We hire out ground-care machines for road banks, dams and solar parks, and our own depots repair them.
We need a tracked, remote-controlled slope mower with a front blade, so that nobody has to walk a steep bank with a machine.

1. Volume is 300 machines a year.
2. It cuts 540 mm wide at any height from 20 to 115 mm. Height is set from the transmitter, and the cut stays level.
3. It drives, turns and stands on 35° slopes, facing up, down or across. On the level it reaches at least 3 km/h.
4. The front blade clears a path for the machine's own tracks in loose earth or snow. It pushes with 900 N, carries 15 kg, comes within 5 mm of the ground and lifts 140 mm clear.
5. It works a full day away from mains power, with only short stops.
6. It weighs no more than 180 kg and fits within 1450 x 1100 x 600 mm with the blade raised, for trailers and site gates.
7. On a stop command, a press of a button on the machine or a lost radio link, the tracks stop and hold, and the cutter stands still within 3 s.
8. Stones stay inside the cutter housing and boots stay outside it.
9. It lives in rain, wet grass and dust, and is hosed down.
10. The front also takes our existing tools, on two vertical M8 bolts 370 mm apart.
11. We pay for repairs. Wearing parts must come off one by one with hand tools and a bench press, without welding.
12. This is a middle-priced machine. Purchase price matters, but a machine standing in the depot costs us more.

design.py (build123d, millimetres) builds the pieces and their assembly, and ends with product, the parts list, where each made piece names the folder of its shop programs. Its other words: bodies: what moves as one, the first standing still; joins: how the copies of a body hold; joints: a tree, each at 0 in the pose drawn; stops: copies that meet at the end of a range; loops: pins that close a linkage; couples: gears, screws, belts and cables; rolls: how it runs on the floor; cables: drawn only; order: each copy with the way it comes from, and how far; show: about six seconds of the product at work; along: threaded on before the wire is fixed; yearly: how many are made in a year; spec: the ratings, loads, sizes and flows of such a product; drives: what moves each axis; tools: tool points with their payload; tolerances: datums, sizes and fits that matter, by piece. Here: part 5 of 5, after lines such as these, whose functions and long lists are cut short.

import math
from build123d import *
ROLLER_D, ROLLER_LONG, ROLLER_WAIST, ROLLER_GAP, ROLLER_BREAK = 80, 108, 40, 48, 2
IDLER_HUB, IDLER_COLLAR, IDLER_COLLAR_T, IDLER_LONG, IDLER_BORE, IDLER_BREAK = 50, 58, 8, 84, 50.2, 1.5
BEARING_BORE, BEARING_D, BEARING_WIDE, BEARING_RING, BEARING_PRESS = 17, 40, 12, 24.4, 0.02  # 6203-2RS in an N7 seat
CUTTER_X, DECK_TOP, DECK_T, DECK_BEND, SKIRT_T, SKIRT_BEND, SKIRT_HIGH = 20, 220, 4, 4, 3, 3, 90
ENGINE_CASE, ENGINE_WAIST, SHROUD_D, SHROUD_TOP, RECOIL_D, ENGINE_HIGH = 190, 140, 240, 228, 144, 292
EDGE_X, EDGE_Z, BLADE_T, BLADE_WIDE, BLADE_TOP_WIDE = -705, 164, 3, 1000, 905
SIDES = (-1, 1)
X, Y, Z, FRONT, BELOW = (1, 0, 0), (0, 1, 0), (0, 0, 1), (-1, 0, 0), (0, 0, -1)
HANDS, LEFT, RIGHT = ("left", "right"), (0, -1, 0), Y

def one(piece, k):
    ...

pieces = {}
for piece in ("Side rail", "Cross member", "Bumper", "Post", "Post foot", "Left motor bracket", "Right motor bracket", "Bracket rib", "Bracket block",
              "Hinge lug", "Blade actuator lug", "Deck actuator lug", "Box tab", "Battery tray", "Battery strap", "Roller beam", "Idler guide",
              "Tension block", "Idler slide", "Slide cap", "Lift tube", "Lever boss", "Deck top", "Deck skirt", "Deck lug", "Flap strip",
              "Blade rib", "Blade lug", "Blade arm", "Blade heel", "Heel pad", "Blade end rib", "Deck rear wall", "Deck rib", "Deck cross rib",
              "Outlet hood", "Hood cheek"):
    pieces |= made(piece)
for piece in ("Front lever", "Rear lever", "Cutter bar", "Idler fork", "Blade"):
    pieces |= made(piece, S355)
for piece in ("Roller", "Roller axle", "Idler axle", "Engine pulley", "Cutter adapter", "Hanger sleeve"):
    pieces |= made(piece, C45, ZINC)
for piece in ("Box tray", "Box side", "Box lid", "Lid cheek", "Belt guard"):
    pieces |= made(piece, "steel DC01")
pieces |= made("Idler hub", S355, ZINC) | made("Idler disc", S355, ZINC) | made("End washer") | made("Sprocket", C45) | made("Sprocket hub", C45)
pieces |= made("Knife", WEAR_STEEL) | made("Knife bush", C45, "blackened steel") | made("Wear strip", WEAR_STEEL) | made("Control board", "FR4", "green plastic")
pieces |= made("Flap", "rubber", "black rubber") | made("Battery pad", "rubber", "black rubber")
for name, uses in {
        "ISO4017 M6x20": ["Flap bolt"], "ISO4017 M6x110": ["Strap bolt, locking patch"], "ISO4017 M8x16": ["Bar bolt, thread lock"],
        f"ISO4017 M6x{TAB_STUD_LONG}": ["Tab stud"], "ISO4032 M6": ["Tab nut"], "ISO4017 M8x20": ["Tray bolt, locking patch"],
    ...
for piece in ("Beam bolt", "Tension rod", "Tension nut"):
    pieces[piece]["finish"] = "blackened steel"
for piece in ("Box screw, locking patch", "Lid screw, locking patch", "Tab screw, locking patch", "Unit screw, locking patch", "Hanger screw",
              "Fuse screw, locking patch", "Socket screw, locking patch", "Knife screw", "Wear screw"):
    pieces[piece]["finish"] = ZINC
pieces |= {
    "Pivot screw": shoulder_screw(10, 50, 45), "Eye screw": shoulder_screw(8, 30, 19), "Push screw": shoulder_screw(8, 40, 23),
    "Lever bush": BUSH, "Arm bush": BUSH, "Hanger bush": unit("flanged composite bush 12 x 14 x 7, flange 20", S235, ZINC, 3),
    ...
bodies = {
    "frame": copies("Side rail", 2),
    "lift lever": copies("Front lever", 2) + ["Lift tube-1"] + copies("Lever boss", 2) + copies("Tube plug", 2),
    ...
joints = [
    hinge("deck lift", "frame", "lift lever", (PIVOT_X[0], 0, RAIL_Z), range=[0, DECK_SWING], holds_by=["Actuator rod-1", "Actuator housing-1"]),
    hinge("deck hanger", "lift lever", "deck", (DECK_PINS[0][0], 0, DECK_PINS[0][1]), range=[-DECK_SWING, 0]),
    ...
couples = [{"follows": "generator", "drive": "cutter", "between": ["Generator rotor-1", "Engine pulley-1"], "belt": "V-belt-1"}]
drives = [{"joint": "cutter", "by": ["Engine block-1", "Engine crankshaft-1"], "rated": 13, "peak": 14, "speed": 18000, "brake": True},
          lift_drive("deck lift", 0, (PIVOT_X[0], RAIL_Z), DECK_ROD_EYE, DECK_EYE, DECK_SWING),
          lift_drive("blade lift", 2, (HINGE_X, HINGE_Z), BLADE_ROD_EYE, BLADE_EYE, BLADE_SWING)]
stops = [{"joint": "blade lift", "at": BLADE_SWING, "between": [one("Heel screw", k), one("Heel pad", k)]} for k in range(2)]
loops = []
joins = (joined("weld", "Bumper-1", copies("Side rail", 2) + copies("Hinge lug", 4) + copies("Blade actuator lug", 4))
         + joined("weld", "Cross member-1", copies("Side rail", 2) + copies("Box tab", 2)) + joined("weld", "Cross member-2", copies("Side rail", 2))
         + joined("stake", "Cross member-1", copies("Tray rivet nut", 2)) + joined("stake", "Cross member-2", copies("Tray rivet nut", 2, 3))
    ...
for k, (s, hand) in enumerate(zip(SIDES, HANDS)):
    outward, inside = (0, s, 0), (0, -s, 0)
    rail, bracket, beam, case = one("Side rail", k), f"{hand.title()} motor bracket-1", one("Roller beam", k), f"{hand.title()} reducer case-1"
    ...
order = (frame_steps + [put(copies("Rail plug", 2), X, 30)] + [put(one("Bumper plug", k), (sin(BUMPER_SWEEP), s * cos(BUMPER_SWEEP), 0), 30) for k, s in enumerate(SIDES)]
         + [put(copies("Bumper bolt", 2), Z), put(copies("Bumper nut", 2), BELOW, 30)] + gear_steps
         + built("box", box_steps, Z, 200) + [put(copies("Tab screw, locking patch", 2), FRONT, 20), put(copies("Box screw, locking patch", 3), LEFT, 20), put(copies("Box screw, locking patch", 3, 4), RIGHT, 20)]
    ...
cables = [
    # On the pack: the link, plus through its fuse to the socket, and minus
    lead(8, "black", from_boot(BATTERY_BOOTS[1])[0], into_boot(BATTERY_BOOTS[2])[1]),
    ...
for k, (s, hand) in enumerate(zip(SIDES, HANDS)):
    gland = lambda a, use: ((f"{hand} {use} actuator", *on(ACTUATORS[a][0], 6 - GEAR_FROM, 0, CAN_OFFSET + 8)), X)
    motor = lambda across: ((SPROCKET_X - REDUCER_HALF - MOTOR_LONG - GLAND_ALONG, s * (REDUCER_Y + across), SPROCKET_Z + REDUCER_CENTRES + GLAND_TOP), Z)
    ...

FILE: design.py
product = {
    "name": "Tracked remote-control slope mower with front blade",
    "yearly": 300,
    "pieces": pieces,
    "bodies": bodies,
    "joins": joins,
    "joints": joints,
    "stops": stops,
    "loops": loops,
    "couples": couples,
    "drives": drives,
    "rolls": {"along": list(FRONT), "wheels": [[f"{hand} track", one("Sprocket", k)] for k, hand in enumerate(HANDS)]},
    # 24 V rail, 130 A at peak, all in 16 mm2: two 12 V 12.5 Ah batteries in series, fused 125 A on the pack, feed both poles of the 200 A main switch by their plug.
    # One pole feeds the contactor and the logic. The other leads through an 80 A fuse to the 28 V generator (50 A), on whose posts the starter (10 mm2) hangs:
    # with the switch off, everything on the deck is dead. All returns, and the frame's bond (16 mm2), meet on the minus bar.
    # Drive rail, 24 V, 2 x 60 A, behind the 150 A contactor: a 60 A fuse and 10 mm2 to each motor controller, and from its two lower sockets the motor (3 x 6 mm2),
    # its brake and Hall sensors (7 x 0.25 mm2).
    # Lift rail, 24 V, 9.3 A, behind the contactor too, fused 15 A at its source (1.5 mm2): reversing relays K1 to K4 feed the actuators (2 A each, 2 x 1 mm2),
    # K5 the starter's solenoid, and K6 the engine's stop solenoid and the generator's regulator, by the three-core engine lead.
    # Logic rail, 24 V, 0.5 A, behind the main switch, fused 3 A at its source: relay coils, and through K7 the contactor's coil.
    # 5 V rail, 0.1 A, from the board's converter: microcontroller and receiver; speed, direction and enable go to each controller by a four-core lead.
    # The stop button's first contact opens the supply of all relay coils, its second the contactor's coil: tracks and lifts lose their supply and the brakes close.
    # The engine runs only while its stop solenoid has current: stop button, main switch, a lost radio link or a broken lead brakes the cutter in about 2 s.
    "cables": cables,
    "tools": [{"on": "Wear strip-1", "at": [EDGE_X, 0, EDGE_Z], "payload_kg": 15}],  # soil or snow that rides on the blade, estimated
    "tolerances": {wheel: {"features": [{"at": [0, 0, e * (long - BEARING_WIDE) / 2], "d": BEARING_D - BEARING_PRESS, "size": "JS7"} for e in SIDES]}
                   for wheel, long in (("Roller", ROLLER_LONG), ("Idler hub", IDLER_LONG))},  # the bearing seats, 40 N7
    "order": order,
    "show": [
        {"move": {"deck lift": 40, "cutter": 720}, "seconds": 1.5},
        {"move": {"roll": 500, "cutter": 2880}, "seconds": 2, "steady": True},
        {"move": {"deck lift": 0, "blade lift": 27}, "seconds": 1.5},
        {"move": {"roll": 800}, "seconds": 1.2},
        {"move": {"blade lift": 0}, "seconds": 1},
    ],
    "spec": {
        "grams": 161000,
        "size": [1305, BLADE_WIDE, DECK_TOP + ENGINE_HIGH],
        "volts": 24,
        "loads": [{"on": "Wear strip-1", "newtons": 900, "way": list(X)}],  # the blade's push is what the tracks grip
    },
}
